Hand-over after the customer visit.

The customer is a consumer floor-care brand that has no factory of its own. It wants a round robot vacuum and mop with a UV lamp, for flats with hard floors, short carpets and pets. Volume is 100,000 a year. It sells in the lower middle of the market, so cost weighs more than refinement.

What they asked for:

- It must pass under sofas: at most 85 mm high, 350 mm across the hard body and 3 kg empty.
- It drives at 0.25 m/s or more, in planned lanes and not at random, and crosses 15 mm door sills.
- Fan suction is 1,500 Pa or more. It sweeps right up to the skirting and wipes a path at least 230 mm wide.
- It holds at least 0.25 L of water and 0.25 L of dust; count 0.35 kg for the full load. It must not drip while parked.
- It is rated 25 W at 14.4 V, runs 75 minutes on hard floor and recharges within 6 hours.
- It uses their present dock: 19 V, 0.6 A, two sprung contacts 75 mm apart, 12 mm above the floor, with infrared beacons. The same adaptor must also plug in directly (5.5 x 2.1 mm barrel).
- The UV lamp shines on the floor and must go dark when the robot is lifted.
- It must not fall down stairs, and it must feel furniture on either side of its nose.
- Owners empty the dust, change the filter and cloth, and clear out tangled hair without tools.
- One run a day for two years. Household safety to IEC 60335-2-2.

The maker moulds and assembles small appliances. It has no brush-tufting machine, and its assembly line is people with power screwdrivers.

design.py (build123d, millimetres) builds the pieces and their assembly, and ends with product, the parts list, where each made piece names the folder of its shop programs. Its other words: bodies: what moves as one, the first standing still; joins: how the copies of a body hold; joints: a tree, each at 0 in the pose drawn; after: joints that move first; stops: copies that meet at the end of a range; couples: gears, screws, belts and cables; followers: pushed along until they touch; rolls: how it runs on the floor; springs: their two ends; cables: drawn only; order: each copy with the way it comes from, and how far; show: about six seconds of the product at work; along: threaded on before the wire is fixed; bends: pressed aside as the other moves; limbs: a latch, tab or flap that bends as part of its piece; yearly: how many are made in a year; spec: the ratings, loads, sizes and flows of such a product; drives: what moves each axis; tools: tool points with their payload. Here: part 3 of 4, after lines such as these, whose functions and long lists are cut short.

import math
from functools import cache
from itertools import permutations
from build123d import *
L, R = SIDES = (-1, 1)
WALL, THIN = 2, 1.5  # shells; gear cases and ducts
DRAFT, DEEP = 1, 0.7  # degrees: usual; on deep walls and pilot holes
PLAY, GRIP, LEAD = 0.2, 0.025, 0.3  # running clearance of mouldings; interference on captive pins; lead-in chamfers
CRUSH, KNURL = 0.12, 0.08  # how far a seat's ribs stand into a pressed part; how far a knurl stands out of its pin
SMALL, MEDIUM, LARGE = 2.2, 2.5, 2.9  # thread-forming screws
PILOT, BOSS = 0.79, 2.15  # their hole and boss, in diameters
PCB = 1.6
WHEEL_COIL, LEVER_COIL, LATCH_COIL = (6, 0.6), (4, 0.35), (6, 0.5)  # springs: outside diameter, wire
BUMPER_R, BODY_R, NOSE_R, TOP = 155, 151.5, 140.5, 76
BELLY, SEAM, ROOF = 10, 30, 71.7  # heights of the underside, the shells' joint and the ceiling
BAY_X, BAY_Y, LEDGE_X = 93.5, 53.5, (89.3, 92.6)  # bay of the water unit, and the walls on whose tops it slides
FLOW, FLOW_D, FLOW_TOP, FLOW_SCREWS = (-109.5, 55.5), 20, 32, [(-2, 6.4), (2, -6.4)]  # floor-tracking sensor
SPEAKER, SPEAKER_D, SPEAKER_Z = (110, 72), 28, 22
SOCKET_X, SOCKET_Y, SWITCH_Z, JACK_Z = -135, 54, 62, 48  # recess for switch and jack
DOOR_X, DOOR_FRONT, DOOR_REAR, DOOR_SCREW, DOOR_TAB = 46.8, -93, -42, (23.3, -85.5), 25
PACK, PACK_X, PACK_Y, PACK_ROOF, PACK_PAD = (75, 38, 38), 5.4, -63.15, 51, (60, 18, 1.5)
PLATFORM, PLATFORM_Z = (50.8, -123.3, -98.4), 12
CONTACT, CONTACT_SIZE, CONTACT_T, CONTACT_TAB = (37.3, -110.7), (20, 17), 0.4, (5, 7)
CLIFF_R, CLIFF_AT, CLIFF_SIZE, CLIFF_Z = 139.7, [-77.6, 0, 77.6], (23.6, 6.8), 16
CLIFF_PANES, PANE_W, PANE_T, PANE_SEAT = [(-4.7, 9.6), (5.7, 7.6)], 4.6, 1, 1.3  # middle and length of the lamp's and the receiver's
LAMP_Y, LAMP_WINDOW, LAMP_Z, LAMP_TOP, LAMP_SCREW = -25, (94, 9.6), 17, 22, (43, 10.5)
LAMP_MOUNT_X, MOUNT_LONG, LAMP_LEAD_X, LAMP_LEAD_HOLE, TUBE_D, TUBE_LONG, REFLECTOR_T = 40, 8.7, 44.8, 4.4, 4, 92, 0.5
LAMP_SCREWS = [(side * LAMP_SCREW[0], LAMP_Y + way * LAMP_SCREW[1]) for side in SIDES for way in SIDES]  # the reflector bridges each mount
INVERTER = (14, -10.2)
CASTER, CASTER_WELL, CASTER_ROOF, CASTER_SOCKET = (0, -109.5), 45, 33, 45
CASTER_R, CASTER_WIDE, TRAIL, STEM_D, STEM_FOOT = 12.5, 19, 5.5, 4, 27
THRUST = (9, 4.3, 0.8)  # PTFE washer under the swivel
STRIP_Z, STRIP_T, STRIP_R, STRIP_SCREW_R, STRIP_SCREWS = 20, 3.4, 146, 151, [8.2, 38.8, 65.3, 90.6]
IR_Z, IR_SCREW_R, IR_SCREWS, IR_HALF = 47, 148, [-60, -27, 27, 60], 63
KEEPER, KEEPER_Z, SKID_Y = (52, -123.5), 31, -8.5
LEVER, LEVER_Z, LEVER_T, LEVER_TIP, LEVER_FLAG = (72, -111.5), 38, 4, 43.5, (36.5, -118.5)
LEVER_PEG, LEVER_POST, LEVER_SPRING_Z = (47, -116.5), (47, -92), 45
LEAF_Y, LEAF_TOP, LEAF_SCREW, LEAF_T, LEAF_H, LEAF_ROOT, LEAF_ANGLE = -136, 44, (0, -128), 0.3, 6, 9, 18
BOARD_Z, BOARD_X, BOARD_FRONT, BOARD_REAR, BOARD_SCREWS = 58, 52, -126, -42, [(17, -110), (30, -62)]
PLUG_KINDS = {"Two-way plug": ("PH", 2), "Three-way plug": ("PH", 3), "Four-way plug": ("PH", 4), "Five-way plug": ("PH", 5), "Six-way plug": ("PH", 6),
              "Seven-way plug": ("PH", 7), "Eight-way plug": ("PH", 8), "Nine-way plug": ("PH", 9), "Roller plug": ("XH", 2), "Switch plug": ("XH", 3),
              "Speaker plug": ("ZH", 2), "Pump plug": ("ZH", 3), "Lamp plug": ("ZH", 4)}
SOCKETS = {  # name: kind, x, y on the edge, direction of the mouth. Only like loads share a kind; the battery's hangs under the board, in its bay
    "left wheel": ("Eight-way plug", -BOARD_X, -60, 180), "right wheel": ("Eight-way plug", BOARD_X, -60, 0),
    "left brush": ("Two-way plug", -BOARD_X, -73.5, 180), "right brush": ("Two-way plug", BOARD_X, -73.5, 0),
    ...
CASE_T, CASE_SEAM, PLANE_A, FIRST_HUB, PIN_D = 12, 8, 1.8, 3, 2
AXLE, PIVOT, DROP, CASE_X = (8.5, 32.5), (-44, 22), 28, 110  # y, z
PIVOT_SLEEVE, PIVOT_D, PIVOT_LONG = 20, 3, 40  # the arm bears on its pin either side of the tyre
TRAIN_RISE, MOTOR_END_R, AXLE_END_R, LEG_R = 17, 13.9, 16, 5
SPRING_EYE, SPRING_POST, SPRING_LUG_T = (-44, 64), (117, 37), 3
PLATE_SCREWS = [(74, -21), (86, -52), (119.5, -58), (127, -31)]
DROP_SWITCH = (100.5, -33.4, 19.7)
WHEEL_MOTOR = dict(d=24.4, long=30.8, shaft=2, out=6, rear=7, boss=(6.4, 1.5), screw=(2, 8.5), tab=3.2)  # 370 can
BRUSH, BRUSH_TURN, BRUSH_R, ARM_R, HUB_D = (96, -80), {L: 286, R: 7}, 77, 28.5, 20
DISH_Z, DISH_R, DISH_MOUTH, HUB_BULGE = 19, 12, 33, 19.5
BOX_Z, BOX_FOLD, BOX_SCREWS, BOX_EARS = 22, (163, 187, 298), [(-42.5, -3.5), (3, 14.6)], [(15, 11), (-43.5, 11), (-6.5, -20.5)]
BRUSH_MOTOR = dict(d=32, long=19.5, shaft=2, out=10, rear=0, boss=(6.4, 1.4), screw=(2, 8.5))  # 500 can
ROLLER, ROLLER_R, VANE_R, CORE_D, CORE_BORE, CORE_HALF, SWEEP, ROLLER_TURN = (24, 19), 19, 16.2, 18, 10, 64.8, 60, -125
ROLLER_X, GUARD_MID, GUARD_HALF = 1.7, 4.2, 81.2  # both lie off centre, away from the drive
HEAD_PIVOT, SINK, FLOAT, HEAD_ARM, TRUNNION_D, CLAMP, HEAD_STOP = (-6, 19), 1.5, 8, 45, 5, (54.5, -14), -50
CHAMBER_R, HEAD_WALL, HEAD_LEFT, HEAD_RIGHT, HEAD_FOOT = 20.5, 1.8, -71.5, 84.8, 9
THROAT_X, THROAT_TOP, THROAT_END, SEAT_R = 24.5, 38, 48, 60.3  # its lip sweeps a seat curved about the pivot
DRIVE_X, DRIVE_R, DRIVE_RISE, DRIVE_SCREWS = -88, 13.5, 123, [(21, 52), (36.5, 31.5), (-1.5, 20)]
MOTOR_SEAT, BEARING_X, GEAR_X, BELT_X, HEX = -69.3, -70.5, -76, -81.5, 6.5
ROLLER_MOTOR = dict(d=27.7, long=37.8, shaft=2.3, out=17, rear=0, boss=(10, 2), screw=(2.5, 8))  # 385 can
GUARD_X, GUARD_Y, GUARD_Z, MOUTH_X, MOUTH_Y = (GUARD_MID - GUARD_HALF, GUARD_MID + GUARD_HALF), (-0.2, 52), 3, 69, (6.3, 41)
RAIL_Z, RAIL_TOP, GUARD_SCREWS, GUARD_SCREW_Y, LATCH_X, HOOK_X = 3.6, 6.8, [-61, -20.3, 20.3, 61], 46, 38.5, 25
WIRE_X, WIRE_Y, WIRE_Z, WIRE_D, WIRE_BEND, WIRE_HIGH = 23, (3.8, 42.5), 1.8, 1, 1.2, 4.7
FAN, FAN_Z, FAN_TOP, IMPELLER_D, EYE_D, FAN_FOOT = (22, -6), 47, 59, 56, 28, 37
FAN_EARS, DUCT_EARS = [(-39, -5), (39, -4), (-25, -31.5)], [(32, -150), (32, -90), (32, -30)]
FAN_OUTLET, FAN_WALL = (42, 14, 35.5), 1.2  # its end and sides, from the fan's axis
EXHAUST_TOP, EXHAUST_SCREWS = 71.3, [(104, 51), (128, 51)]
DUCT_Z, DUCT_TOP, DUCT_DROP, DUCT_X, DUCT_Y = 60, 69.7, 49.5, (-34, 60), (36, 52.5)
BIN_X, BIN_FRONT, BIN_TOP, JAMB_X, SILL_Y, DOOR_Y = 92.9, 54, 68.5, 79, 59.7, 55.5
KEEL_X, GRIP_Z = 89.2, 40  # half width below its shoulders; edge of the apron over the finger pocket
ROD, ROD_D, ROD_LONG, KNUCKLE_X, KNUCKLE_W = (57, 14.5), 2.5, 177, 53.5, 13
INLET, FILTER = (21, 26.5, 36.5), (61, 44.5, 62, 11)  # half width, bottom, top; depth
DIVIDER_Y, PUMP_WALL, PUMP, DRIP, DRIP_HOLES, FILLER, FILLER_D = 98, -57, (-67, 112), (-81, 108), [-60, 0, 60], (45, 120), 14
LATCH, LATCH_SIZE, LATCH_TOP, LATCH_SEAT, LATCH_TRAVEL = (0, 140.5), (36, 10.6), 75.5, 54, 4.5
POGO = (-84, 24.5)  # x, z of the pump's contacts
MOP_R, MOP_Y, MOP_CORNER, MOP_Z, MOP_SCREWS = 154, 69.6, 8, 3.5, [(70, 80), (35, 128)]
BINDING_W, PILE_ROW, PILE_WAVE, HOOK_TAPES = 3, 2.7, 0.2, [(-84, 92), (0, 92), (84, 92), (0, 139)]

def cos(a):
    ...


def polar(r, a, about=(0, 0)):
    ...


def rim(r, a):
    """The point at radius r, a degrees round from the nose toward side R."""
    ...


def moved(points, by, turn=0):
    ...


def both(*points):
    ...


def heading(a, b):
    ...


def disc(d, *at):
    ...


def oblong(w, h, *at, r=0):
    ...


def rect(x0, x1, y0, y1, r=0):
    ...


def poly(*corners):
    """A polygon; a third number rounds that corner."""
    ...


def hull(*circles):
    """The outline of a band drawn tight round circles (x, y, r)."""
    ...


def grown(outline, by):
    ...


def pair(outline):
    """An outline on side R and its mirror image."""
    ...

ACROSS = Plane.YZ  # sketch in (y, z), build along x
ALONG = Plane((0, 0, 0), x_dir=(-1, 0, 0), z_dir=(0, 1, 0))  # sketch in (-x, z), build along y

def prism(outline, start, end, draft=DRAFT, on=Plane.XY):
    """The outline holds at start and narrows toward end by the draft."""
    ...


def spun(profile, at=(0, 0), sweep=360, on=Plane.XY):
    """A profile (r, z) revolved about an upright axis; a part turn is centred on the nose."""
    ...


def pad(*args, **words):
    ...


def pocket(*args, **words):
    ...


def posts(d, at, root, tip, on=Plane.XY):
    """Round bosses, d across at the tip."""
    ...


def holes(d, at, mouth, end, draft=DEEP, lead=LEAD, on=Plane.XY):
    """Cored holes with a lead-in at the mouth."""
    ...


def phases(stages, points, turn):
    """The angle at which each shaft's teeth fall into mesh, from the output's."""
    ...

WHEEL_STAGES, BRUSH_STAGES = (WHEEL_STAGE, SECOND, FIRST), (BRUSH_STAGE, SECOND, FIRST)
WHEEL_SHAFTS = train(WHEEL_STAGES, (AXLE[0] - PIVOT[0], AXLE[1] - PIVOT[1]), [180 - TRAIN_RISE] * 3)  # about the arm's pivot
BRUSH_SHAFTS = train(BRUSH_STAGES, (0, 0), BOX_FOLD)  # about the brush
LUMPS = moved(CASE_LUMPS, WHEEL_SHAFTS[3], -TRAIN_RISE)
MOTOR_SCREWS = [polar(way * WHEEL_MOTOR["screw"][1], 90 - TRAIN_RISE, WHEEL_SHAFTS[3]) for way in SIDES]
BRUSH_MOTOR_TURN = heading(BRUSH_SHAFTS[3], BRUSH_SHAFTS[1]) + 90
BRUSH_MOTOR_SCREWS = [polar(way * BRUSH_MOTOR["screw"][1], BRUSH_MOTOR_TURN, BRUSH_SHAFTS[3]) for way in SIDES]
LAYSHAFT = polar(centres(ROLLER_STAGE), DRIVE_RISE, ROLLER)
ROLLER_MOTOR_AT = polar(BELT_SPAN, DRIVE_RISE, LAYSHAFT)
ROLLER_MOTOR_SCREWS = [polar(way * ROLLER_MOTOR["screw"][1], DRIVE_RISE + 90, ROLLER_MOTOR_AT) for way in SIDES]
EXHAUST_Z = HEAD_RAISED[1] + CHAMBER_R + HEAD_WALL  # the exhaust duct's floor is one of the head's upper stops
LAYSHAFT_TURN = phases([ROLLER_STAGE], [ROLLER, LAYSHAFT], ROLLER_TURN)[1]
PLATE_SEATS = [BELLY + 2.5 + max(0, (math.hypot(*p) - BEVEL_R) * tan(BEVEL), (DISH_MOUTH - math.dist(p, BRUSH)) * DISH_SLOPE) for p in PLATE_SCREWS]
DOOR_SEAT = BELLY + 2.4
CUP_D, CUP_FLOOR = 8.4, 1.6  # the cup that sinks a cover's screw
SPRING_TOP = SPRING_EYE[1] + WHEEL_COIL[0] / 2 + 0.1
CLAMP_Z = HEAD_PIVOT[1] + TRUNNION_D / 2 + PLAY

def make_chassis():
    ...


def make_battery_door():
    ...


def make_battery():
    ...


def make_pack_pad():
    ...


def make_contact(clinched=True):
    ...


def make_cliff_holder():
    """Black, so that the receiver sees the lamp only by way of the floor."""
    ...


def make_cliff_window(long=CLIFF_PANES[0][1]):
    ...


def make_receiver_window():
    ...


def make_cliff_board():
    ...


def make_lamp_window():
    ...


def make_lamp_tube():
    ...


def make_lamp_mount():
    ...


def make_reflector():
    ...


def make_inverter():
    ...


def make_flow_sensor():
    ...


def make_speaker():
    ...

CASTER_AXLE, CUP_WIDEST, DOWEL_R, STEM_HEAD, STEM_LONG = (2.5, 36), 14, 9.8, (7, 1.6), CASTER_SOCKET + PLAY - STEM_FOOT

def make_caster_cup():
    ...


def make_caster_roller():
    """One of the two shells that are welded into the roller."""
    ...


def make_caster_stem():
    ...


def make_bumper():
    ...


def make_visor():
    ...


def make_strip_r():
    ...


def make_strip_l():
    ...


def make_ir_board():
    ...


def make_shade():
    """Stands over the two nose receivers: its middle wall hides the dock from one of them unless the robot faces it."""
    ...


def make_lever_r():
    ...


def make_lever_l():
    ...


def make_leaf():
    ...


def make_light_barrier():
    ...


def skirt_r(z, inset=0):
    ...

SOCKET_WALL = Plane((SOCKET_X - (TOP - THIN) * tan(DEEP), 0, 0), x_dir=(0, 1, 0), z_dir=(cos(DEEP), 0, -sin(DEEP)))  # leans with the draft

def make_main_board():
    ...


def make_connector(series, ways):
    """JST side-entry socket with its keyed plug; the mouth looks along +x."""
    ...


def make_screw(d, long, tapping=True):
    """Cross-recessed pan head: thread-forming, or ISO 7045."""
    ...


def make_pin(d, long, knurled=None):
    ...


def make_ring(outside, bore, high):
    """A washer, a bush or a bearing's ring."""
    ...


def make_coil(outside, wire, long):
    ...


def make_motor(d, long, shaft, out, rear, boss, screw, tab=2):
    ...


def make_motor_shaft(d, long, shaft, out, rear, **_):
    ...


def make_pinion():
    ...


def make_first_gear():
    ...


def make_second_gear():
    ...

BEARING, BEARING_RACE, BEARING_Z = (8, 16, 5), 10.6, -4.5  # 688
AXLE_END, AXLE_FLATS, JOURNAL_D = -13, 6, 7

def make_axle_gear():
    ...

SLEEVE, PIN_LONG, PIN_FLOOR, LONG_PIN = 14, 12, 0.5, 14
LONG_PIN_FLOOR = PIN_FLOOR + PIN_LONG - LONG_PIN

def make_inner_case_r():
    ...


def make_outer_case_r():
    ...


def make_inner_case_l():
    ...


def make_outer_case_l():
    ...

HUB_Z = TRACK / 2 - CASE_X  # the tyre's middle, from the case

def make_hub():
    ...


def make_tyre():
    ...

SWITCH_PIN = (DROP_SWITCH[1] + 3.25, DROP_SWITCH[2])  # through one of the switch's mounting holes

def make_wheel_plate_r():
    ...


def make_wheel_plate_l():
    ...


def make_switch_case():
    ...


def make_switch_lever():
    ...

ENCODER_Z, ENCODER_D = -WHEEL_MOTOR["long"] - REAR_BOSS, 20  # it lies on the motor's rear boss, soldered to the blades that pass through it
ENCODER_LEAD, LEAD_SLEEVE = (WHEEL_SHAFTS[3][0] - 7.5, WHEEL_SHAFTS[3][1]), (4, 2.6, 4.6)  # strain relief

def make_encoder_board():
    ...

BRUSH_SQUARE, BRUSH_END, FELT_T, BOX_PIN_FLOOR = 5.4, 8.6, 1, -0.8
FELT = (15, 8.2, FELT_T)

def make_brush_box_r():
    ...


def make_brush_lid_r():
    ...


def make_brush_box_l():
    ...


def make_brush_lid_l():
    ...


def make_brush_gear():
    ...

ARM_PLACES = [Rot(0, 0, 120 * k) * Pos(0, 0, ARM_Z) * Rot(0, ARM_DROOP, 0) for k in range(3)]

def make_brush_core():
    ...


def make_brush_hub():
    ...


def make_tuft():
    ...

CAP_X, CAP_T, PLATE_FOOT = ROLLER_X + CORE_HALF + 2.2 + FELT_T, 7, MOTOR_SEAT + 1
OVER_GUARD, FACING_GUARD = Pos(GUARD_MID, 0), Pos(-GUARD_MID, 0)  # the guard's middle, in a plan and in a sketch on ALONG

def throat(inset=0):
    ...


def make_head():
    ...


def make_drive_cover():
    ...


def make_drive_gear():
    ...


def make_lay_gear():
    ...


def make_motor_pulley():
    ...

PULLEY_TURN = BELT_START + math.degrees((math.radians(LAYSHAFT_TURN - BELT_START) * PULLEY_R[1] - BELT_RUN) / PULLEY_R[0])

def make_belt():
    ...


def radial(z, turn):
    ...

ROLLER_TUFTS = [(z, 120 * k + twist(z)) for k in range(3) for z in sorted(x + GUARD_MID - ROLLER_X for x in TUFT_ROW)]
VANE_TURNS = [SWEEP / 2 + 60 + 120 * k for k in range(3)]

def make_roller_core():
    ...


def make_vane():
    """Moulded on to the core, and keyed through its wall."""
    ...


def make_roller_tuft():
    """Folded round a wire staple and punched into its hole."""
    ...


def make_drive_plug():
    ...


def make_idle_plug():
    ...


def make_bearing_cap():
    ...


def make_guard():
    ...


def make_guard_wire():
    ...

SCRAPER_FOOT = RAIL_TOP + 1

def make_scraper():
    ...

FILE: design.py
def make_clamp_strip():
    y, screws = ROLLER[0] + CHAMBER_R, [(x, GUARD_SCREW_Y) for x in GUARD_SCREWS]
    with BuildPart() as strip:
        pad(rect(-MOUTH_X, MOUTH_X, MOUTH_Y[1], y + 1.7), SCRAPER_FOOT - PLAY, SCRAPER_FOOT + 1.3)
        pad(rect(-MOUTH_X, MOUTH_X, y - 1, y + 1.7), SCRAPER_FOOT - PLAY, RAIL_TOP)
        pad(rect(0.1 - MOUTH_X, MOUTH_X - 0.1, y - 0.1, y + 1.6), SCRAPER_FOOT + 1.3, ROLLER[1] - PLAY)  # the chamber's rear wall
        pad(disc(5, *screws), RAIL_TOP, 13.5)
        holes(PILOT * SMALL, screws, RAIL_TOP, 12.6)
    return strip.part


LIP_R, LIP_FLARE, LIP_T = SEAT_R + 0.2, 55, 0.8  # the lip lies nearly flat on the seat and bends, so the head falls back by its own weight
LIP_MID, LIP_ROOT_R = (ROLLER[1] + THROAT_TOP) / 2, SEAT_R - 2.4
LIP_TILT = math.degrees(math.asin((LIP_MID - HEAD_PIVOT[1]) / LIP_ROOT_R))
LIP_ROOT = Plane(Pos(0, *polar(LIP_ROOT_R, LIP_TILT, HEAD_PIVOT)) * Rot(LIP_TILT, 0, 0) * Pos(0, 0, -LIP_MID) * ALONG.location)


def swept(r):
    """All that lies within r of the head's pivot."""
    return prism(disc(2 * r, HEAD_PIVOT), -60, 60, 0, ACROSS)


def make_throat_seal():
    bore = 1.6 + LIP_T / cos(LIP_FLARE)
    with BuildPart() as seal:
        pad(throat(1.6), THROAT_END, THROAT_END - 3, DRAFT, ALONG)
        pad(throat(0.6), THROAT_END, THROAT_END + 0.9, 0, ALONG)
        pocket(throat(bore), THROAT_END + 1, THROAT_END - 3, 0, ALONG)
        collar = Solid.extrude(LIP_ROOT * (throat(1.6) - throat(bore)).face(), (0, -6, 0))
        add(collar & prism(oblong(100, 100), THROAT_END + 0.9, 60, 0, ALONG))
        add(prism(throat(1.6), 0, 3, -LIP_FLARE, LIP_ROOT) - prism(throat(bore), 0, 3, -LIP_FLARE, LIP_ROOT))
        add(swept(LIP_R), mode=Mode.INTERSECT)
    return seal.part


CLAMP_T, CLAMP_END = 1, (HEAD_ARM + 4.8, HEAD_PIVOT[0])
CLAMP_LONG = math.dist(CLAMP, CLAMP_END)


def make_pivot_clamp():
    with BuildPart() as clamp:
        pad(hull((0, 0, 3), (CLAMP_LONG, 0, 3)) - disc(MEDIUM + 0.3), 0, CLAMP_T, 0)
    return clamp.part


# ---------------------------------------------------------------- fan and duct
DUCT_SCREWS = [polar(r, a) for r, a in DUCT_EARS]
MOUNT_T, FAN_GASKET = 1.5, (46, EYE_D, 1.5)
FAN_SLEEVE = (3.6, 2.7, 2 * MOUNT_T + WALL)  # the screw clamps this, not the rubber


def make_fan():
    volute = lambda by: hull((0, 0, 31.5 - by), (0, 3.5, 32 - by)) + rect(0, FAN_OUTLET[0] + by, FAN_OUTLET[1] + by, FAN_OUTLET[2] - by)
    ear = FAN_FOOT + MOUNT_T
    with BuildPart() as fan:
        pad(volute(0), FAN_Z, FAN_TOP, 0)
        pad(disc(26), FAN_Z, FAN_Z - 8, 0)  # motor and its driver
        for at in FAN_EARS:
            root = polar(27, heading((0, 0), at))
            pad(hull((*at, 4), (*root, 3)), ear, ear + WALL, 0)
            pad(disc(6, root), ear, FAN_Z, 0)
        pocket(disc(5.2, *FAN_EARS), ear, ear + WALL, 0)
        pocket(volute(FAN_WALL), FAN_Z + FAN_WALL, FAN_TOP - FAN_WALL, 0)
        pad(disc(5, *DUCT_SCREWS), FAN_Z + 4, DUCT_Z, 0)  # bosses in the scroll's wall, 1.5 clear of the impeller
        pocket(disc(PILOT * SMALL, *DUCT_SCREWS), DUCT_Z, DUCT_Z - 6, 0)
        pocket(disc(EYE_D), FAN_TOP, FAN_TOP - 1.2, 0)
        pocket(disc(3.05), FAN_Z + 1.2, FAN_Z - 6, 0)
    return fan.part


def make_impeller():
    floor, shroud = FAN_Z + 1.7, FAN_TOP - 2.5
    with BuildPart() as impeller:
        pad(disc(IMPELLER_D), floor, floor + 1, 0)
        pad(disc(IMPELLER_D) - disc(EYE_D), shroud, shroud + 0.8, 0)
        pad(disc(3), FAN_Z - 5.8, floor, 0)
        pad(disc(12), floor + 1, floor + 5, 35)
        blade = (disc(40, (0, -7)) - disc(38.4, (0, -7))) & (disc(IMPELLER_D - 0.4) - disc(EYE_D - 1)) & rect(0, 40, -40, 40)
        pad(Sketch([(Rot(0, 0, 40 * k) * blade).face() for k in range(9)]), floor + 1, shroud, 0)
    return impeller.part


def make_fan_mount():
    """One of the two bushes between which each ear of the fan is squeezed."""
    bore = FAN_SLEEVE[0] / 2
    with BuildPart() as mount:
        add(spun([(bore, -0.2), (3.7, -0.2), (3.7, MOUNT_T), (2.6, MOUNT_T), (2.6, MOUNT_T + WALL / 2), (bore, MOUNT_T + WALL / 2)]))
    return mount.part


def duct_box(inset=0):
    return rect(DUCT_X[0] + inset, DUCT_X[1] - inset, DUCT_Y[0] + inset, DUCT_Y[1] - inset, 2.2 - inset)


def duct_plan(inset=0):
    return hull((*FAN, 24 - inset), *[(x + way * 2.2, y, 2.2 - inset) for x, way in zip(DUCT_X, (1, -1)) for y in (DUCT_Y[0] + 2.2, DUCT_Y[1] - 2.2)])


def make_duct():
    ears = moved(DUCT_SCREWS, FAN)
    with BuildPart() as duct:
        pad(duct_plan(), DUCT_Z, DUCT_TOP)
        pad(duct_box(), DUCT_Z, DUCT_DROP)
        pad(Sketch([hull((*at, 3), (*polar(20, heading(FAN, at), FAN), 4)).face() for at in ears]), DUCT_Z, DUCT_Z + THIN)
        pocket(duct_plan(1.7), DUCT_Z + THIN, DUCT_TOP, -DRAFT)
        pocket(duct_box(1.7), DUCT_Z + THIN, DUCT_DROP + THIN)
        pocket(rect(DUCT_X[0] + 3.5, DUCT_X[1] - 3.5, DUCT_Y[1] - 4, DUCT_Y[1] + 1), DUCT_DROP + 3, DUCT_TOP + 1, -DRAFT)
        pocket(disc(EYE_D, FAN) + disc(SMALL + 0.3, *ears), DUCT_Z, DUCT_Z + THIN, -DRAFT)
    return duct.part


def make_duct_cover():
    with BuildPart() as cover:
        pad(duct_plan(0.2), DUCT_TOP, DUCT_TOP + THIN)
        pad(duct_plan(1.7) - grown(duct_plan(1.7), -1.2), DUCT_TOP, DUCT_TOP - 1.5)  # locates it for welding
    return cover.part


GASKET_SIZE, GASKET_BAR, GASKET_T = (DUCT_X[1] - DUCT_X[0], DUCT_TOP + THIN - DUCT_DROP), 4, 4.4


def make_duct_gasket():
    with BuildPart() as gasket:
        pad(oblong(*GASKET_SIZE, r=2) - oblong(*[size - 2 * GASKET_BAR for size in GASKET_SIZE], r=1), 0, GASKET_T, 0)
    return gasket.part


OUTLET_Y, OUTLET_Z = (FAN[1] + FAN_OUTLET[1] + FAN_WALL, FAN[1] + FAN_OUTLET[2] - FAN_WALL), (FAN_Z + FAN_WALL + 0.6, FAN_TOP - FAN_WALL)
OUTLET_GASKET_T, EXHAUST_X = 2, FAN[0] + FAN_OUTLET[0] + 0.9
EXHAUST_FACE = Plane(Pos(EXHAUST_X, 0, EXHAUST_TOP) * Rot(0, -DRAFT, 0) * Pos(0, 0, -EXHAUST_TOP) * ACROSS.location)  # leans with the draft


def exhaust_plan():
    return poly((EXHAUST_X, 4.5, 2), (73, 4.5, 4), (90.5, 26, 6), (90.5, 39.7, 2), (108, 39.7, 6), (113, 42.5, 4), (160, 48), (140, 100), (120, 100), (97.5, 64, 6),
                (97.5, BAY_Y - 0.3, 2), (72, BAY_Y - 0.3, 8), (EXHAUST_X, 42, 8))


def outlet(by=0):
    return rect(OUTLET_Y[0] - by, OUTLET_Y[1] + by, OUTLET_Z[0] - by, OUTLET_Z[1] + by, 1)


def make_exhaust_duct():
    """A trough from the fan, behind the tyre, to the slots in the shell; the shell's roof is its lid."""
    with BuildPart() as duct:
        pad(exhaust_plan() & disc(2 * skirt_r(EXHAUST_TOP, WALL + 0.6)), EXHAUST_TOP, EXHAUST_Z)
        pocket(grown(exhaust_plan(), -THIN), EXHAUST_TOP, EXHAUST_Z + THIN)
        pocket(outlet(), 0, THIN + 1, DRAFT, EXHAUST_FACE)
        pocket(disc(MEDIUM + 0.3, *EXHAUST_SCREWS), EXHAUST_Z, EXHAUST_Z + THIN, -DRAFT)
    return duct.part


def make_outlet_gasket():
    with BuildPart() as gasket:
        pad(outlet(3.1) - outlet(), 0, OUTLET_GASKET_T, 0)
    return gasket.part


# ---------------------------------------------------------------- water unit
BIN_WALL, HOSE_D, HOSE_Z, SILL_TOP = 1.8, 4, 66.3, 21.4
PUMP_TOP, PUMP_PORTS, DRAIN, STRAINER = 46, [(4, 0), (-4, 0)], (-79, 119), (7, 5)
BIN_STEP = BELLY + WALL
DOOR_CATCH = (-61, -38, DOOR_Y - 2.6, SILL_Y - 1.5)  # x of its root and tip, y of its edges
NIPPLE_D, HOSE_SEAT, LINTEL_Z, FILTER_EDGE = 2.4, 3.5, 65.4, (-1, 0.5)


def bin_plan(inset=0):
    return (disc(2 * (BODY_R - 0.4 - inset)) & rect(inset - BIN_X, BIN_X - inset, BIN_FRONT + inset, 160)) - rect(-JAMB_X - inset, JAMB_X + inset, 40, SILL_Y + inset)


def latch_well(by=0):
    return rect(-LATCH_SIZE[0] / 2 - 3 - by, LATCH_SIZE[0] / 2 + 3 + by, LATCH[1] - LATCH_SIZE[1] / 2 - 3 - by, 160)


def under_shoulders(by=0):
    """Where the walls of the bay run, under the bin's shoulders."""
    return prism(pair(rect(KEEL_X - by, 100, 40, 160)), SEAM + by, BELLY - 1, -DEEP)


def bin_rooms():
    """Dust chamber, pump room with its cable way, latch well and water tank; the lid's weld shuts each from the others."""
    inside, half = bin_plan(BIN_WALL), 0.65
    way = -JAMB_X - BIN_WALL
    return [inside & rect(way + 2 * half, 100, 40, DIVIDER_Y - half), inside & (rect(-100, PUMP_WALL - half, DIVIDER_Y + half, 160) + rect(-100, way, 40, 160)), inside & latch_well(),
            (inside & rect(PUMP_WALL + half, 100, DIVIDER_Y + half, 160)) - latch_well(2 * half)]


def hose_seat():
    """Bin and lid squeeze the hose where it leaves the tank."""
    return prism(disc(HOSE_SEAT, (PUMP[1], HOSE_Z)), PUMP_WALL - 3, PUMP_WALL + 3, 0, ACROSS)


def make_bin():
    with BuildPart() as body:
        pad(bin_plan(), BIN_TOP, BELLY, DEEP)
        add(under_shoulders(), mode=Mode.SUBTRACT)
        for room, floor in zip(bin_rooms(), (BIN_STEP + 0.2, BIN_STEP + 0.2, LATCH_SEAT, BIN_STEP + 0.2)):
            add(prism(room, BIN_TOP, floor, DEEP) - under_shoulders(BIN_WALL), mode=Mode.SUBTRACT)
        # the fingers hook up behind an apron while the thumb presses the latch
        pocket(bin_plan(2.5) & latch_well(), LATCH_SEAT - BIN_WALL, BELLY, -DEEP)
        pocket(latch_well(-1.5) & rect(-30, 30, LATCH[1], 160, 1), GRIP_Z, BELLY, -DRAFT)
        pocket(disc(2.5, DRAIN), BIN_STEP + 0.2, BELLY, -DRAFT)
        marks = both(((JAMB_X + KEEL_X) / 2 + 0.2, SILL_Y + 0.8))
        pocket(oblong(6.6, 8.6, *marks, r=0.6) - disc(4.2, *marks), BELLY, BELLY + 0.3)  # sunk panels in the front corners
        pocket(rect(-JAMB_X + 5, JAMB_X - 5, 50, SILL_Y + 5), SILL_TOP, BIN_TOP + 1, -DEEP)  # doorway
        pocket(disc(ROD_D + 0.05, ROD), -100, 100, 0, ACROSS)
        pocket(oblong(5, 9, (-POGO[0], POGO[1])), BIN_FRONT - 1, BIN_FRONT + 4, 0, ALONG)
        pocket(oblong(6, 6, (PUMP_WALL, PUMP[1])), HOSE_Z, BIN_TOP + 1, -DRAFT)
        add(hose_seat(), mode=Mode.SUBTRACT)
        pad(oblong(15.2, 18.2, PUMP, r=5), BIN_STEP, BIN_STEP + 3)  # the pump's socket, with crush ribs
        ribs = disc(1.6, *moved(both((6.8 - CRUSH, -3), (6.8 - CRUSH, 3), (1.8, 8.3 - CRUSH), (1.8, CRUSH - 8.3)), PUMP))
        pocket(oblong(12.2, 15.2, PUMP, r=3.5) - ribs, BIN_STEP + 3, BIN_STEP + 0.2, 0)
        # nipple through which the water drips, seat of the latch spring, blind bosses for the mop plate
        posts(NIPPLE_D, [DRIP], BIN_STEP + 4, BIN_STEP + 9)
        posts(4.4, [DRIP], BIN_STEP, BIN_STEP + 4)
        pocket(disc(1.1, DRIP), BIN_STEP + 9, BELLY, -0.3)
        pad(oblong(4.2, 1.3, LATCH) + oblong(1.3, 4.2, LATCH), LATCH_SEAT, LATCH_TOP - 7.5 - LATCH_TRAVEL, DEEP)
        posts(BOSS * MEDIUM, both(*MOP_SCREWS), BIN_STEP, BELLY + 8.5)
        holes(PILOT * MEDIUM, both(*MOP_SCREWS), BELLY, BELLY + 7)
    return body.part


def make_bin_lid():
    with BuildPart() as lid:
        pad(bin_plan() + rect(-JAMB_X - 1, JAMB_X + 1, DOOR_Y, SILL_Y + 1), BIN_TOP, BIN_TOP + BIN_WALL)
        tank = grown(bin_rooms()[3], -0.1)
        pad(tank - grown(tank, -1.2) - oblong(8, 6, (PUMP_WALL, PUMP[1])), BIN_TOP, BIN_TOP - 1.5)  # tongue of the tank's weld
        pad(oblong(LATCH_SIZE[0] + 3.4, LATCH_SIZE[1] + 3.4, LATCH, r=3.6), BIN_TOP, BIN_TOP - 4)
        pocket(oblong(LATCH_SIZE[0] + 0.5, LATCH_SIZE[1] + 0.5, (LATCH[0], LATCH[1] + PLAY), r=2.2), BIN_TOP - 4, BIN_TOP + BIN_WALL, DEEP)  # the gaskets hold its front on the latch
        holes(FILLER_D, [FILLER], BIN_TOP + BIN_WALL, BIN_TOP)
        pad(oblong(2.2, 5.95, (PUMP_WALL, PUMP[1])), BIN_TOP, HOSE_Z)
        add(hose_seat(), mode=Mode.SUBTRACT)
        posts(3, [(PUMP[0], PUMP[1] + 5.5)], BIN_TOP, PUMP_TOP + LEAD)  # keeps the pump in its socket
        pad(rect(4.6 - JAMB_X, JAMB_X - 4.6, SILL_Y, SILL_Y + THIN), BIN_TOP, LINTEL_Z)  # lintel for the door's seal
        root, tip, front, rear = DOOR_CATCH  # sprung tongue that holds the door shut, wholly outside the seal
        pad(rect(root - 5, tip, front, DOOR_Y + 1), BIN_TOP, BIN_TOP + BIN_WALL)
        pocket(rect(root, tip + 1.1, rear, rear + 1.1) + rect(tip - 0.05, tip + 1.1, front - 1, rear + 1.1), BIN_TOP, BIN_TOP + BIN_WALL, -DRAFT)
        pad(poly((front + 0.1, BIN_TOP), (DOOR_Y - 0.6, BIN_TOP - 1.5), (DOOR_Y - 0.1, BIN_TOP - 1.5), (DOOR_Y - 0.1, BIN_TOP)), tip - 4.2, tip - 0.2, 0, ACROSS)
    return lid.part


def make_filler_plug():
    r = FILLER_D / 2
    with BuildPart() as plug:
        add(spun([(0, 1), (r + 3, 1), (r + 3, 0), (r + 0.25, 0), (r + 0.25, -BIN_WALL), (r + 0.55, -2.3), (r - 0.6, -4), (r - 1.5, -4), (r - 1.6, -0.3), (0, -0.3)]))
        pad(hull((r + 1, 0, 3), (r + 7, 0, 2.5)), 0, 1, 0)
        pocket(disc(1.3), 1, -0.3, 0)  # vent
    return plug.part


def make_latch():
    (w, h), flange = LATCH_SIZE, BIN_TOP - 4
    with BuildPart() as latch:
        pad(oblong(w, h, r=2), flange, LATCH_TOP, DEEP)
        pad(oblong(w + 3, h + 3, r=3), flange, flange - THIN)
        foot = (-h / 2 - 1, ROOF - 2)  # the lead-in starts below the shell's edge
        pocket(poly(foot, polar(12, 40, foot), (foot[0], LATCH_TOP + 3)), -w, w, 0, ACROSS)
        pocket(rect(1.6 - w / 2, w / 2 - 1.6, -3.5, h / 2 - 1.6, 1), flange - THIN, LATCH_TOP - 4.5)
        pocket(pair(rect(4, w / 2 - 2, 0.4, h / 2 - 1.9, 0.5)), LATCH_TOP - 4.5, LATCH_TOP - 1.8)
        posts(4, [(0, 0)], LATCH_TOP - 4.5, LATCH_TOP - 7.5)  # guides the spring
    return latch.part


def door_field(inset=0):
    return rect(inset + 0.9 - JAMB_X, JAMB_X - 0.9 - inset, ROD[1] + 2.2 + inset, BIN_TOP - 0.5 - inset, 3 - inset)


FLAP_PEGS, FLAP_T, DOOR_BACK = moved(both((14, INLET[2] + 1.9)), (-GUARD_MID, 0)), 0.5, DOOR_Y + BIN_WALL
SEAT_HALF, SEAT_Z, SEAT_PEGS = 28.5, (15, 48.5), moved(both((25.5, 23.5)), (-GUARD_MID, 0))


def inlet():
    return FACING_GUARD * rect(-INLET[0], INLET[0], *INLET[1:], 3)


def make_bin_door():
    back, (half, low, high, deep) = DOOR_BACK, FILTER
    with BuildPart() as door:
        for face in (DOOR_Y, back):
            pad(door_field(), ROD[0], face, DRAFT, ALONG)
        pad(rect(-half - THIN, half + THIN, low - THIN, high + THIN, 2) - rect(-half, half, low, high, 0.6), back, back + deep + 1, DEEP, ALONG)  # filter frame
        pad(oblong(2 * half + 0.2, 1.4, (0, low + 0.6), (0, high - 0.6)), back, back + 1.5, DRAFT, ALONG)
        pocket(inlet() + disc(2.1, *SEAT_PEGS), DOOR_Y, back, DRAFT, ALONG)
        wide = (DUCT_X[1] - DUCT_X[0] - 2 * GASKET_BAR) / 4
        pocket(oblong(wide - 2, 7, *[(wide * (k - 1.5) - sum(DUCT_X) / 2, high - 5) for k in range(4)], r=1.5), DOOR_Y, back, DRAFT, ALONG)
        posts(2.8, FLAP_PEGS, back, back + 2, ALONG)  # locate the flap
        for x in (-KNUCKLE_X, KNUCKLE_X):
            pad(disc(5.4, ROD) + rect(DOOR_Y, back, ROD[1], ROD[1] + 3), x - KNUCKLE_W / 2, x + KNUCKLE_W / 2, 0, ACROSS)
        pocket(disc(ROD_D + PLAY, ROD), -70, 70, 0, ACROSS)
    return door.part


def make_inlet_seat():
    with BuildPart() as seat:
        pad(FACING_GUARD * rect(-SEAT_HALF, SEAT_HALF, *SEAT_Z, 2), DOOR_Y, 45, DRAFT, ALONG)
        add(swept(SEAT_R), mode=Mode.SUBTRACT)
        hollow = FACING_GUARD * rect(THIN - SEAT_HALF, SEAT_HALF - THIN, INLET[2] + THIN, SEAT_Z[1] - THIN, 0.8)
        add(prism(hollow, DOOR_Y, 45, DRAFT, ALONG) - swept(SEAT_R + THIN), mode=Mode.SUBTRACT)
        pocket(inlet(), DOOR_Y, 45, -DRAFT, ALONG)
        pocket(FACING_GUARD * oblong(3, 5, (INLET[0], SEAT_Z[1])), DOOR_Y, DOOR_Y - 1, DRAFT, ALONG)  # vents the hollow
        pad(disc(2, *SEAT_PEGS), DOOR_Y, DOOR_BACK - PLAY, DRAFT, ALONG)
    return seat.part

SEAL_T, SEAL_W = 3.5, 4


def seal_outline():
    return rect(1 - JAMB_X, JAMB_X - 1, SILL_TOP - SEAL_W, BIN_TOP - 0.5, 1.5) - rect(1 + SEAL_W - JAMB_X, JAMB_X - 1 - SEAL_W, SILL_TOP, BIN_TOP - 0.5 - SEAL_W, 1)


def make_door_seal():
    with BuildPart() as seal:
        pad(seal_outline(), 0, SEAL_T, 0)
    return seal.part


def flap_outline():
    return FACING_GUARD * rect(-INLET[0] - 2, INLET[0] + 2, INLET[1] - 2, FLAP_PEGS[0][1] + 4.4, 2)


def make_flap():
    with BuildPart() as flap:
        pad(flap_outline() - disc(3, *FLAP_PEGS), DOOR_BACK, DOOR_BACK + FLAP_T, 0, ALONG)
    return flap.part


def filter_outline(by):
    half, low, high, _ = FILTER
    return rect(-half - by, half + by, low - by, high + by, 1.2 + by)


def make_filter():
    _, low, high, deep = FILTER
    with BuildPart() as cassette:
        pad(filter_outline(FILTER_EDGE[0]), 0, deep - THIN, 0)
        for mouth, end in ((0, 3.5), (deep - THIN, deep - THIN - 3.5)):  # pleats
            pocket(oblong(2.4, high - low - 3.5, *[(4 * k + (1 if mouth else -1), (low + high) / 2) for k in range(-14, 15)]), mouth, end, 12)
    return cassette.part


def make_filter_edge():
    with BuildPart() as edge:  # foam, squeezed in the door's frame
        pad(filter_outline(FILTER_EDGE[1]) - filter_outline(FILTER_EDGE[0]), 0, FILTER[3] - THIN, 0)
    return edge.part


def make_mesh():
    half, low, high, _ = FILTER
    with BuildPart() as mesh:
        pad(rect(-half - 0.26, half + 0.26, low - 0.26, high + 0.26, 0.85), 0, 1, 0)
        pocket(oblong(half / 2 - 3, high - low - 4, *[(half / 2 * (k - 1.5), (low + high) / 2) for k in range(4)]), 1, 0.3, 0)
    return mesh.part


def make_rod():
    with BuildPart() as rod:
        Cylinder(ROD_D / 2, ROD_LONG)
    return rod.part


def make_pump():
    with BuildPart() as pump:
        pad(oblong(12, 15, r=3.5), BIN_STEP + 0.2, PUMP_TOP - 12, 0)
        pad(oblong(14, 15, r=1.5), PUMP_TOP - 12, PUMP_TOP, 0)
        pad(disc(NIPPLE_D, *PUMP_PORTS) - disc(1.1, *PUMP_PORTS), PUMP_TOP, PUMP_TOP + 5, 0)
    return pump.part


def make_strainer():
    d, high = STRAINER
    with BuildPart() as strainer:
        add(spun([(0, 0), (d / 2, 0, 1), (d / 2, high, 0.5), (NIPPLE_D / 2, high), (NIPPLE_D / 2, high + 5), (0.55, high + 5), (0.55, 1.5), (0, 1.5)]))
    return strainer.part


def make_hose(span, left, right):
    """A loop whose legs reach down from its crown."""
    with BuildPart() as hose:
        with BuildLine() as path:
            FilletPolyline((0, 0, -left), (0, 0, 0), (span, 0, 0), (span, 0, -right), radius=5)
        with BuildSketch(Plane.XY.offset(-left)):
            Circle(HOSE_D / 2)
            Circle(HOSE_D / 4, mode=Mode.SUBTRACT)
        sweep(path=path.line)
    return hose.part


def make_spring_contacts():
    with BuildPart() as contacts:
        pad(oblong(6.2, 10), -6, -0.2, 0)
        pad(disc(1.6, (0, -2), (0, 2)), -0.2, BIN_FRONT - BAY_Y, 0)  # pressed in by half their stroke
    return contacts.part


def make_contact_pads():
    with BuildPart() as pads:
        pad(oblong(6.6, 10.6), 0, -0.5, 0)
        pad(oblong(4.9, 8.9), 0, 2.5, 0)
        pad(disc(1, (0, -2), (0, 2)), 2.5, 5, 0)
    return pads.part


def mop_outline(inset=0, front=MOP_Y):
    with BuildSketch() as outline:
        add(disc(2 * (MOP_R - inset)) & rect(-170, 170, front + inset, 170))
        fillet(outline.vertices().group_by(Axis.Y)[0], MOP_CORNER - inset)
    return outline.sketch


CHANNEL_RIM, CHANNEL_TOP, CHANNEL_GASKET = 2.4, BELLY - 1, 1.5


def channel(by):
    """Spreads the pump's water to the nozzles."""
    return oblong(-2 * DRIP[0] + 6 + 2 * by, 4 + 2 * by, (0, DRIP[1]), r=1.8 + by)


def make_channel_gasket():
    with BuildPart() as gasket:
        pad(channel(CHANNEL_RIM) - channel(0), 0, CHANNEL_GASKET, 0)
    return gasket.part


def make_mop_plate():
    floor, top, front = MOP_Z + BIN_WALL, BELLY - 0.3, MOP_Y - 1.8
    screws = both(*MOP_SCREWS)
    with BuildPart() as plate:
        pad(mop_outline(0, front), top, MOP_Z)
        pocket(mop_outline(BIN_WALL, front), top, floor)
        pad(oblong(1.3, 200, *[(28 * k + 14, 110) for k in range(-4, 4)]) & mop_outline(1, front), floor, top - 0.5)  # ribs
        pocket(channel(CHANNEL_RIM + LEAD), CHANNEL_TOP, BELLY, -DRAFT)
        pad(channel(CHANNEL_RIM), floor, CHANNEL_TOP)
        pocket(channel(0), BELLY, floor)
        pocket(disc(1, *[(x, DRIP[1]) for x in DRIP_HOLES]), floor, MOP_Z)  # nozzles; the cloth draws the water off
        pad(oblong(28, TAPE_SIZE[1] + 4.2, *HOOK_TAPES), floor, floor + 2 * TAPE_T)  # the tapes lie sunk, so the whole plate presses the cloth
        pocket(oblong(TAPE_SIZE[0] + 0.6, TAPE_SIZE[1] + 0.6, *HOOK_TAPES, r=2), MOP_Z, MOP_Z + 2 * TAPE_T)
        pad(pair(hull((114, front + 1, 3.6), (125, front + 1.4, 4.2))) - mop_outline(1, front), top, top - BIN_WALL)  # ears at the corners
        posts(CUP_D, screws, floor, BELLY)
        pocket(disc(5.6, *screws), MOP_Z, BELLY - WALL)
        pocket(disc(MEDIUM + 0.3, *screws), BELLY - WALL, BELLY)
    return plate.part


TAPE_SIZE, TAPE_T, BACKING_T = (22, 14), 0.5, 1
BACKING_Z = MOP_Z - BACKING_T


def make_tape():
    with BuildPart() as tape:
        pad(oblong(*TAPE_SIZE, r=2), 0, TAPE_T, 0)
    return tape.part


def make_mop_backing():
    with BuildPart() as backing:
        pad(mop_outline(BINDING_W), 0, BACKING_T, 0)
    return backing.part


def make_mop_pile():
    knots = [(MOP_Y + k * PILE_ROW / 2, PILE_WAVE) for k in range(2 * math.ceil((MOP_R - MOP_Y) / PILE_ROW) + 1)]
    with BuildPart() as pile:  # squeezed 1 mm by the floor; each row of loops as one wave
        with BuildSketch(ACROSS):
            with BuildLine():
                for k, (a, b) in enumerate(zip(knots, knots[1:])):
                    SagittaArc(a, b, PILE_WAVE * (-1) ** k)
                Polyline(knots[-1], (knots[-1][0], BACKING_Z), (MOP_Y, BACKING_Z), knots[0])
            make_face()
        extrude(amount=MOP_R, both=True)
        add(prism(mop_outline(BINDING_W), -1, BACKING_Z + 1, 0), mode=Mode.INTERSECT)
    return pile.part


def make_mop_binding():
    with BuildPart() as binding:
        pad(mop_outline() - mop_outline(BINDING_W), 0.4, MOP_Z - 0.2, 0)
        fillet(binding.faces().sort_by(Axis.Z)[0].edges(), 1.2)
    return binding.part


# ---------------------------------------------------------------- places
DOWN = Rot(180, 0, 0)
WASHER_T = 0.8
WHEEL_TURNS = phases(WHEEL_STAGES, WHEEL_SHAFTS, 0)
BRUSH_TURNS = {side: phases(BRUSH_STAGES, BRUSH_SHAFTS, BRUSH_TURN[side] if side == R else 180 - BRUSH_TURN[side]) for side in SIDES}
WHEEL_SPRING = (SPRING_EYE[0] + 3.2, SPRING_POST[1] - 2.8)  # y of its ends
LEVER_SPRING = (LEVER_PEG[1] + 1.6, LEVER_POST[1] - 1.8)
LATCH_SPRING = LATCH_TOP - 4.5 - LATCH_SEAT
STRAINER_Z = BIN_STEP + 0.6
HOSE_SPANS = (2 * (PUMP_WALL - PUMP[0] - PUMP_PORTS[0][0]), math.dist(moved(PUMP_PORTS, PUMP)[1], DRIP))


def at(place, z, turn=0):
    return Pos(*place, z) * Rot(0, 0, turn)


def across(x, place, turn=0):
    return ACROSS.location * at(place, x, turn)


def along(y, x=0, z=0):
    return ALONG.location * Pos(-x, z, y)


def in_socket(z, deep, turn=0):
    return SOCKET_WALL.location * at((SOCKET_Y, z), deep, turn)


def handed(side, place, z, turn):
    return at((side * place[0], place[1]), z, turn if side == R else 180 - turn)


def arm_frame(side):
    return Plane((side * CASE_X, *PIVOT), x_dir=(0, side, 0), z_dir=(side, 0, 0)).location


def on_arms(piece, places, z=0, turn=0, flip=Location()):
    """Copies on both wheel arms; z runs outward from the gear case's inner face."""
    return [arm_frame(side) * handed(side, place, z, turn) * flip * piece for side in SIDES for place in places]


def on_boxes(piece, places, z=0, shaft=None, turn=0, flip=Location()):
    """Copies on both side drives; z runs up from the gear box's underside."""
    return [Pos(side * BRUSH[0], BRUSH[1], BOX_Z) * handed(side, place, z, turn if shaft is None else BRUSH_TURNS[side][shaft]) * flip * piece for side in SIDES for place in places]


def from_above(piece, places, z):
    return [at(place, z) * piece for place in places]


def from_below(piece, places, z):
    return [at(place, z) * DOWN * piece for place in places]


if __name__ == "__main__":
    short, long_small = make_screw(SMALL, 6.5), make_screw(SMALL, 9.5)
    medium, large = make_screw(MEDIUM, 8), make_screw(LARGE, 9.5)
    m2, m25 = make_screw(2, 4, False), make_screw(2.5, 5, False)
    washer, gear_pin, felt, fan_mount = make_ring(9, 3.2, WASHER_T), make_pin(PIN_D, PIN_LONG), make_ring(*FELT), make_fan_mount()
    inner_ring, outer_ring = make_ring(BEARING_RACE, BEARING[0], BEARING[2]), make_ring(BEARING[1], BEARING_RACE + 0.1, BEARING[2])
    pinion, first_gear, second_gear = make_pinion(), make_first_gear(), make_second_gear()
    connector = {kind: make_connector(*size) for kind, size in PLUG_KINDS.items()}
    sockets = lambda kind: [at((x, y), BOARD_Z + PCB, turn) * connector[kind] for own, x, y, turn in SOCKETS.values() if own == kind]
    in_cliffs = lambda piece, x=0, z=0: [at(rim(CLIFF_R, a), CLIFF_Z + z, a) * Pos(x, 0, 0) * piece for a in CLIFF_AT]
    contact, cliff_board, lamp_mount, barrier = make_contact(), make_cliff_board(), make_lamp_mount(), make_light_barrier()
    switch_case, switch_lever, hub, hub_core, tuft = make_switch_case(), make_switch_lever(), make_brush_hub(), make_brush_core(), make_tuft()
    vane, bristles, wire, tape = make_vane(), make_roller_tuft(), make_guard_wire(), make_tape()
    wheel_spring = make_coil(*WHEEL_COIL, WHEEL_SPRING[1] - WHEEL_SPRING[0])
    lever_spring = make_coil(*LEVER_COIL, LEVER_SPRING[1] - LEVER_SPRING[0])
    axle, second, first, motor = ([shaft] for shaft in WHEEL_SHAFTS)
    brush, brush_second, brush_first, brush_motor = ([shaft] for shaft in BRUSH_SHAFTS)
    inlet_port, outlet_port = moved(PUMP_PORTS, PUMP)
    here, strap, encoder, shell = Location(), make_pivot_clamp(), make_encoder_board(), make_caster_roller()
    assembly = Compound(children=[
        here * make_chassis(),  # Chassis-1
        here * make_battery_door(),  # Battery door-1
        *from_below(medium, both(DOOR_SCREW), DOOR_SEAT),  # Door screw
        Pos(PACK_X, PACK_Y, BELLY + WALL + PACK[2] / 2) * make_battery(),  # Battery-1
        Pos(PACK_X, PACK_Y, PACK_ROOF - PACK_PAD[2]) * make_pack_pad(),  # Battery pad-1
        *from_above(contact, both(CONTACT), PLATFORM_Z),  # Charging contact
        *in_cliffs(make_cliff_holder()),  # Cliff holder
        *in_cliffs(make_cliff_window(), CLIFF_PANES[0][0], PANE_SEAT - PANE_T),  # Cliff window
        *in_cliffs(make_receiver_window(), CLIFF_PANES[1][0], PANE_SEAT - PANE_T),  # Receiver window
        *[at(rim(CLIFF_R, a), SEAM + 2.2, a) * DOWN * cliff_board for a in CLIFF_AT],  # Cliff board
        Pos(0, LAMP_Y, BELLY) * make_lamp_window(),  # Lamp window-1
        across(0, (LAMP_Y, LAMP_Z)) * make_lamp_tube(),  # UV lamp-1
        *[across(side * LAMP_MOUNT_X, (LAMP_Y, LAMP_Z)) * Rot(0, 90 - 90 * side, 0) * lamp_mount for side in SIDES],  # Lamp mount
        Pos(0, LAMP_Y, LAMP_TOP) * make_reflector(),  # Reflector-1
        *from_above(short, LAMP_SCREWS, LAMP_TOP + REFLECTOR_T),  # Reflector screw
        at(INVERTER, BELLY + WALL) * make_inverter(),  # Lamp inverter-1
        at(FLOW, FLOW_TOP) * make_flow_sensor(),  # Floor sensor-1
        *from_below(short, moved(FLOW_SCREWS, FLOW), FLOW_TOP - WALL),  # Sensor screw
        at(SPEAKER, SPEAKER_Z) * make_speaker(),  # Speaker-1
        along(BAY_Y, *POGO) * make_spring_contacts(),  # Spring contacts-1
        at(CASTER, 0) * make_caster_cup(),  # Caster cup-1
        at(CASTER, STEM_FOOT) * make_caster_stem(),  # Caster stem-1
        at(CASTER, CASTER_ROOF - THRUST[2]) * make_ring(*THRUST),  # Thrust washer-1
        *[across(0, (CASTER[1] - TRAIL, CASTER_R)) * flip * shell for flip in (here, DOWN)],  # Caster roller
        across(-CASTER_AXLE[1] / 2, (CASTER[1] - TRAIL, CASTER_R)) * make_pin(*CASTER_AXLE, (33.5, 35.7)),  # Caster axle-1
        here * make_wheel_plate_l(),  # Wheel plate L-1
        here * make_wheel_plate_r(),  # Wheel plate R-1
        *[at((side * x, y), seat) * DOWN * medium for side in SIDES for (x, y), seat in zip(PLATE_SCREWS, PLATE_SEATS)],  # Plate screw
        *[across(side * DROP_SWITCH[0], DROP_SWITCH[1:]) * switch_case for side in SIDES],  # Drop switch
        *[across(side * DROP_SWITCH[0], DROP_SWITCH[1:]) * switch_lever for side in SIDES],  # Drop switch lever
        *on_arms(make_pin(2, 8, (0.2, 1)), moved([SWITCH_PIN], (-PIVOT[0], -PIVOT[1])), DROP_SWITCH[0] - CASE_X - 4.2),  # Switch pin
        *on_arms(make_pin(PIVOT_D, PIVOT_LONG, (PIVOT_LONG - 3.5, PIVOT_LONG - 0.3)), [(0, 0)], CASE_T + 4 - PIVOT_LONG),  # Pivot pin
        arm_frame(L) * make_inner_case_l(),  # Inner case L-1
        arm_frame(R) * make_inner_case_r(),  # Inner case R-1
        arm_frame(L) * make_outer_case_l(),  # Outer case L-1
        arm_frame(R) * make_outer_case_r(),  # Outer case R-1
        *on_arms(long_small, LUMPS, CASE_T),  # Case screw
        *on_arms(make_motor(**WHEEL_MOTOR), motor, turn=90 - TRAIN_RISE),  # Wheel motor
        *on_arms(make_motor_shaft(**WHEEL_MOTOR), motor),  # Wheel motor shaft
        *on_arms(m2, MOTOR_SCREWS, THIN),  # Wheel motor screw
        *[arm_frame(side) * handed(side, *motor, ENCODER_Z, side * 90 - TRAIN_RISE) * DOWN * encoder for side in SIDES],  # Encoder board
        *on_arms(make_ring(9, WHEEL_MOTOR["shaft"] + 0.04, 2.4), motor, ENCODER_Z - 5),  # Encoder magnet
        *on_arms(make_ring(*LEAD_SLEEVE), [ENCODER_LEAD], ENCODER_Z - 1 - LEAD_SLEEVE[2]),  # Cable sleeve
        *on_arms(gear_pin, first, PIN_FLOOR),  # Gear pin
        *on_arms(make_pin(PIN_D, LONG_PIN), second, LONG_PIN_FLOOR),  # Long gear pin
        *on_arms(pinion, motor, PLANE_A, WHEEL_TURNS[3]),  # Pinion
        *on_arms(first_gear, first, turn=WHEEL_TURNS[2]),  # First gear
        *on_arms(second_gear, second, turn=WHEEL_TURNS[1]),  # Second gear
        *on_arms(make_axle_gear(), axle),  # Axle gear
        *on_arms(inner_ring, axle, BEARING_Z),  # Bearing inner ring
        *on_arms(outer_ring, axle, BEARING_Z),  # Bearing outer ring
        *on_arms(make_hub(), axle, HUB_Z),  # Wheel hub
        *on_arms(make_tyre(), axle, HUB_Z),  # Tyre
        *on_arms(large, axle, AXLE_END - THIN, flip=DOWN),  # Hub screw
        *[along(WHEEL_SPRING[0], side * SPRING_POST[0], SPRING_EYE[1]) * wheel_spring for side in SIDES],  # Wheel spring
        *from_above(washer, both(SPRING_POST), SPRING_TOP),  # Spring washer
        *from_above(medium, both(SPRING_POST), SPRING_TOP + WASHER_T),  # Spring screw
        at(both(BRUSH)[0], BOX_Z) * make_brush_box_l(),  # Brush box L-1
        at(BRUSH, BOX_Z) * make_brush_box_r(),  # Brush box R-1
        at(both(BRUSH)[0], BOX_Z) * make_brush_lid_l(),  # Brush lid L-1
        at(BRUSH, BOX_Z) * make_brush_lid_r(),  # Brush lid R-1
        *on_boxes(long_small, BOX_SCREWS, CASE_T),  # Box screw
        *on_boxes(medium, BOX_EARS, CASE_T),  # Side drive screw
        *on_boxes(make_motor(**BRUSH_MOTOR), brush_motor, CASE_T, turn=BRUSH_MOTOR_TURN, flip=DOWN),  # Brush motor
        *on_boxes(make_motor_shaft(**BRUSH_MOTOR), brush_motor, CASE_T, flip=DOWN),  # Brush motor shaft
        *on_boxes(m2, BRUSH_MOTOR_SCREWS, CASE_T - THIN, flip=DOWN),  # Brush motor screw
        *on_boxes(gear_pin, brush_first + brush_second + brush, BOX_PIN_FLOOR),  # Gear pin
        *on_boxes(pinion, brush_motor, PLANE_A, 3),  # Pinion
        *on_boxes(first_gear, brush_first, 0, 2),  # First gear
        *on_boxes(second_gear, brush_second, 0, 1),  # Second gear
        *on_boxes(make_brush_gear(), brush, 0, 0),  # Brush gear
        *from_above(felt, both(BRUSH), DISH_Z - FELT_T),  # Felt washer
        *[at(place, 0, BRUSH_TURN[side]) * hub_core for side, place in zip(SIDES, both(BRUSH))],  # Brush core
        *[at(place, 0, BRUSH_TURN[side]) * hub for side, place in zip(SIDES, both(BRUSH))],  # Brush hub
        *[at(place, 0, BRUSH_TURN[side]) * arm * tuft for side, place in zip(SIDES, both(BRUSH)) for arm in ARM_PLACES],  # Tuft
        here * make_head(),  # Head-1
        here * make_drive_cover(),  # Drive cover-1
        *[across(DRIVE_X + 2.4, place) * DOWN * short for place in DRIVE_SCREWS],  # Cover screw
        across(MOTOR_SEAT, ROLLER_MOTOR_AT, DRIVE_RISE + 90) * DOWN * make_motor(**ROLLER_MOTOR),  # Roller motor-1
        across(MOTOR_SEAT, ROLLER_MOTOR_AT) * DOWN * make_motor_shaft(**ROLLER_MOTOR),  # Roller motor shaft-1
        *[across(HEAD_LEFT, place) * DOWN * m25 for place in ROLLER_MOTOR_SCREWS],  # Roller motor screw
        across(BELT_X, ROLLER_MOTOR_AT, PULLEY_TURN) * make_motor_pulley(),  # Motor pulley-1
        here * make_belt(),  # Belt-1
        across(GEAR_X, LAYSHAFT, LAYSHAFT_TURN) * make_lay_gear(),  # Lay gear-1
        across(HEAD_LEFT + 0.5, LAYSHAFT) * DOWN * make_pin(3, 16),  # Lay pin-1
        across(GEAR_X, ROLLER, ROLLER_TURN) * make_drive_gear(),  # Drive gear-1
        across(BEARING_X - BEARING[2], ROLLER) * inner_ring,  # Bearing inner ring-3
        across(BEARING_X - BEARING[2], ROLLER) * outer_ring,  # Bearing outer ring-3
        here * make_throat_seal(),  # Throat seal-1
        *[handed(side, CLAMP, CLAMP_Z, heading(CLAMP, CLAMP_END)) * strap for side in SIDES],  # Pivot clamp
        *from_above(medium, both(CLAMP), CLAMP_Z + CLAMP_T),  # Clamp screw
        across(ROLLER_X, ROLLER, ROLLER_TURN) * make_roller_core(),  # Roller core-1
        *[across(ROLLER_X, ROLLER, ROLLER_TURN + turn) * vane for turn in VANE_TURNS],  # Vane
        *[across(ROLLER_X, ROLLER, ROLLER_TURN) * radial(*place).location * bristles for place in ROLLER_TUFTS],  # Roller tuft
        across(ROLLER_X - CORE_HALF, ROLLER, ROLLER_TURN) * DOWN * make_drive_plug(),  # Drive plug-1
        across(ROLLER_X + CORE_HALF, ROLLER) * make_idle_plug(),  # Idle plug-1
        across(ROLLER_X + CORE_HALF - 6.5, ROLLER) * make_pin(3, 16, (1, 7)),  # Roller pin-1
        across(CAP_X - FELT_T, ROLLER) * felt,  # Felt washer-3
        here * make_bearing_cap(),  # Bearing cap-1
        across(CAP_X + 1, ROLLER) * make_ring(6, 3.04, 6),  # Bush-1
        OVER_GUARD * make_guard(),  # Guard-1
        *from_above(wire, moved(both((WIRE_X, WIRE_Y[0])), (GUARD_MID, 0)), WIRE_Z),  # Guard wire
        OVER_GUARD * make_scraper(),  # Scraper-1
        OVER_GUARD * make_clamp_strip(),  # Clamp strip-1
        *from_below(short, [(GUARD_MID + x, GUARD_SCREW_Y) for x in GUARD_SCREWS], RAIL_TOP - 1.4),  # Guard screw
        at(FAN, 0) * make_fan(),  # Fan-1
        at(FAN, 0) * make_impeller(),  # Impeller-1
        *from_above(fan_mount, moved(FAN_EARS, FAN), FAN_FOOT),  # Fan mount
        *from_below(fan_mount, moved(FAN_EARS, FAN), FAN_FOOT + FAN_SLEEVE[2]),  # Fan mount
        *from_above(make_ring(*FAN_SLEEVE), moved(FAN_EARS, FAN), FAN_FOOT),  # Fan sleeve
        *from_above(make_ring(7, 3.2, 0.5), moved(FAN_EARS, FAN), FAN_FOOT + FAN_SLEEVE[2]),  # Fan washer
        *from_above(make_screw(MEDIUM, 12), moved(FAN_EARS, FAN), FAN_FOOT + FAN_SLEEVE[2] + 0.5),  # Fan screw
        at(FAN, FAN_TOP) * make_ring(*FAN_GASKET),  # Fan gasket-1
        here * make_duct(),  # Duct-1
        here * make_duct_cover(),  # Duct cover-1
        *from_above(short, moved(DUCT_SCREWS, FAN), DUCT_Z + THIN),  # Duct screw
        along(DUCT_Y[1] - 0.2, sum(DUCT_X) / 2, DUCT_DROP + GASKET_SIZE[1] / 2) * make_duct_gasket(),  # Duct gasket-1
        here * make_exhaust_duct(),  # Exhaust duct-1
        EXHAUST_FACE.offset(-OUTLET_GASKET_T).location * make_outlet_gasket(),  # Outlet gasket-1
        *from_above(medium, EXHAUST_SCREWS, EXHAUST_Z + THIN),  # Exhaust screw
        here * make_bumper(),  # Bumper-1
        here * make_visor(),  # Bumper window-1
        here * make_strip_l(),  # Bumper strip L-1
        here * make_strip_r(),  # Bumper strip R-1
        *from_below(short, both(*[rim(STRIP_SCREW_R, a) for a in STRIP_SCREWS]), STRIP_Z + 2),  # Strip screw
        Pos(0, 0, IR_Z) * make_ir_board(),  # Infrared board-1
        Pos(0, 0, IR_Z + PCB) * make_shade(),  # Receiver shade-1
        *from_above(short, [rim(IR_SCREW_R, a) for a in IR_SCREWS], IR_Z + PCB),  # Infrared screw
        *from_above(washer, both(KEEPER), KEEPER_Z + WALL + PLAY),  # Keeper washer
        *from_above(medium, both(KEEPER), KEEPER_Z + WALL + PLAY + WASHER_T),  # Keeper screw
        at(both(LEVER)[0], LEVER_Z) * make_lever_l(),  # Lever L-1
        at(LEVER, LEVER_Z) * make_lever_r(),  # Lever R-1
        *from_above(washer, both(LEVER), LEVER_Z + LEVER_T + PLAY),  # Lever washer
        *from_above(medium, both(LEVER), LEVER_Z + LEVER_T + PLAY + WASHER_T),  # Lever screw
        *[along(LEVER_SPRING[0], side * LEVER_PEG[0], LEVER_SPRING_Z) * lever_spring for side in SIDES],  # Lever spring
        Pos(0, LEAF_Y, LEAF_TOP) * make_leaf(),  # Nose spring-1
        at(LEAF_SCREW, LEAF_TOP) * medium,  # Nose spring screw-1
        Pos(0, 0, BOARD_Z) * make_main_board(),  # Main board-1
        *from_above(make_screw(MEDIUM, 6.5), both(*BOARD_SCREWS), BOARD_Z + PCB),  # Board screw
        *from_above(barrier, both(LEVER_FLAG), BOARD_Z),  # Light barrier
        *sockets("Two-way plug"),  # Two-way plug
        *sockets("Three-way plug"),  # Three-way plug
        *sockets("Four-way plug"),  # Four-way plug
        *sockets("Five-way plug"),  # Five-way plug
        *sockets("Six-way plug"),  # Six-way plug
        *sockets("Seven-way plug"),  # Seven-way plug
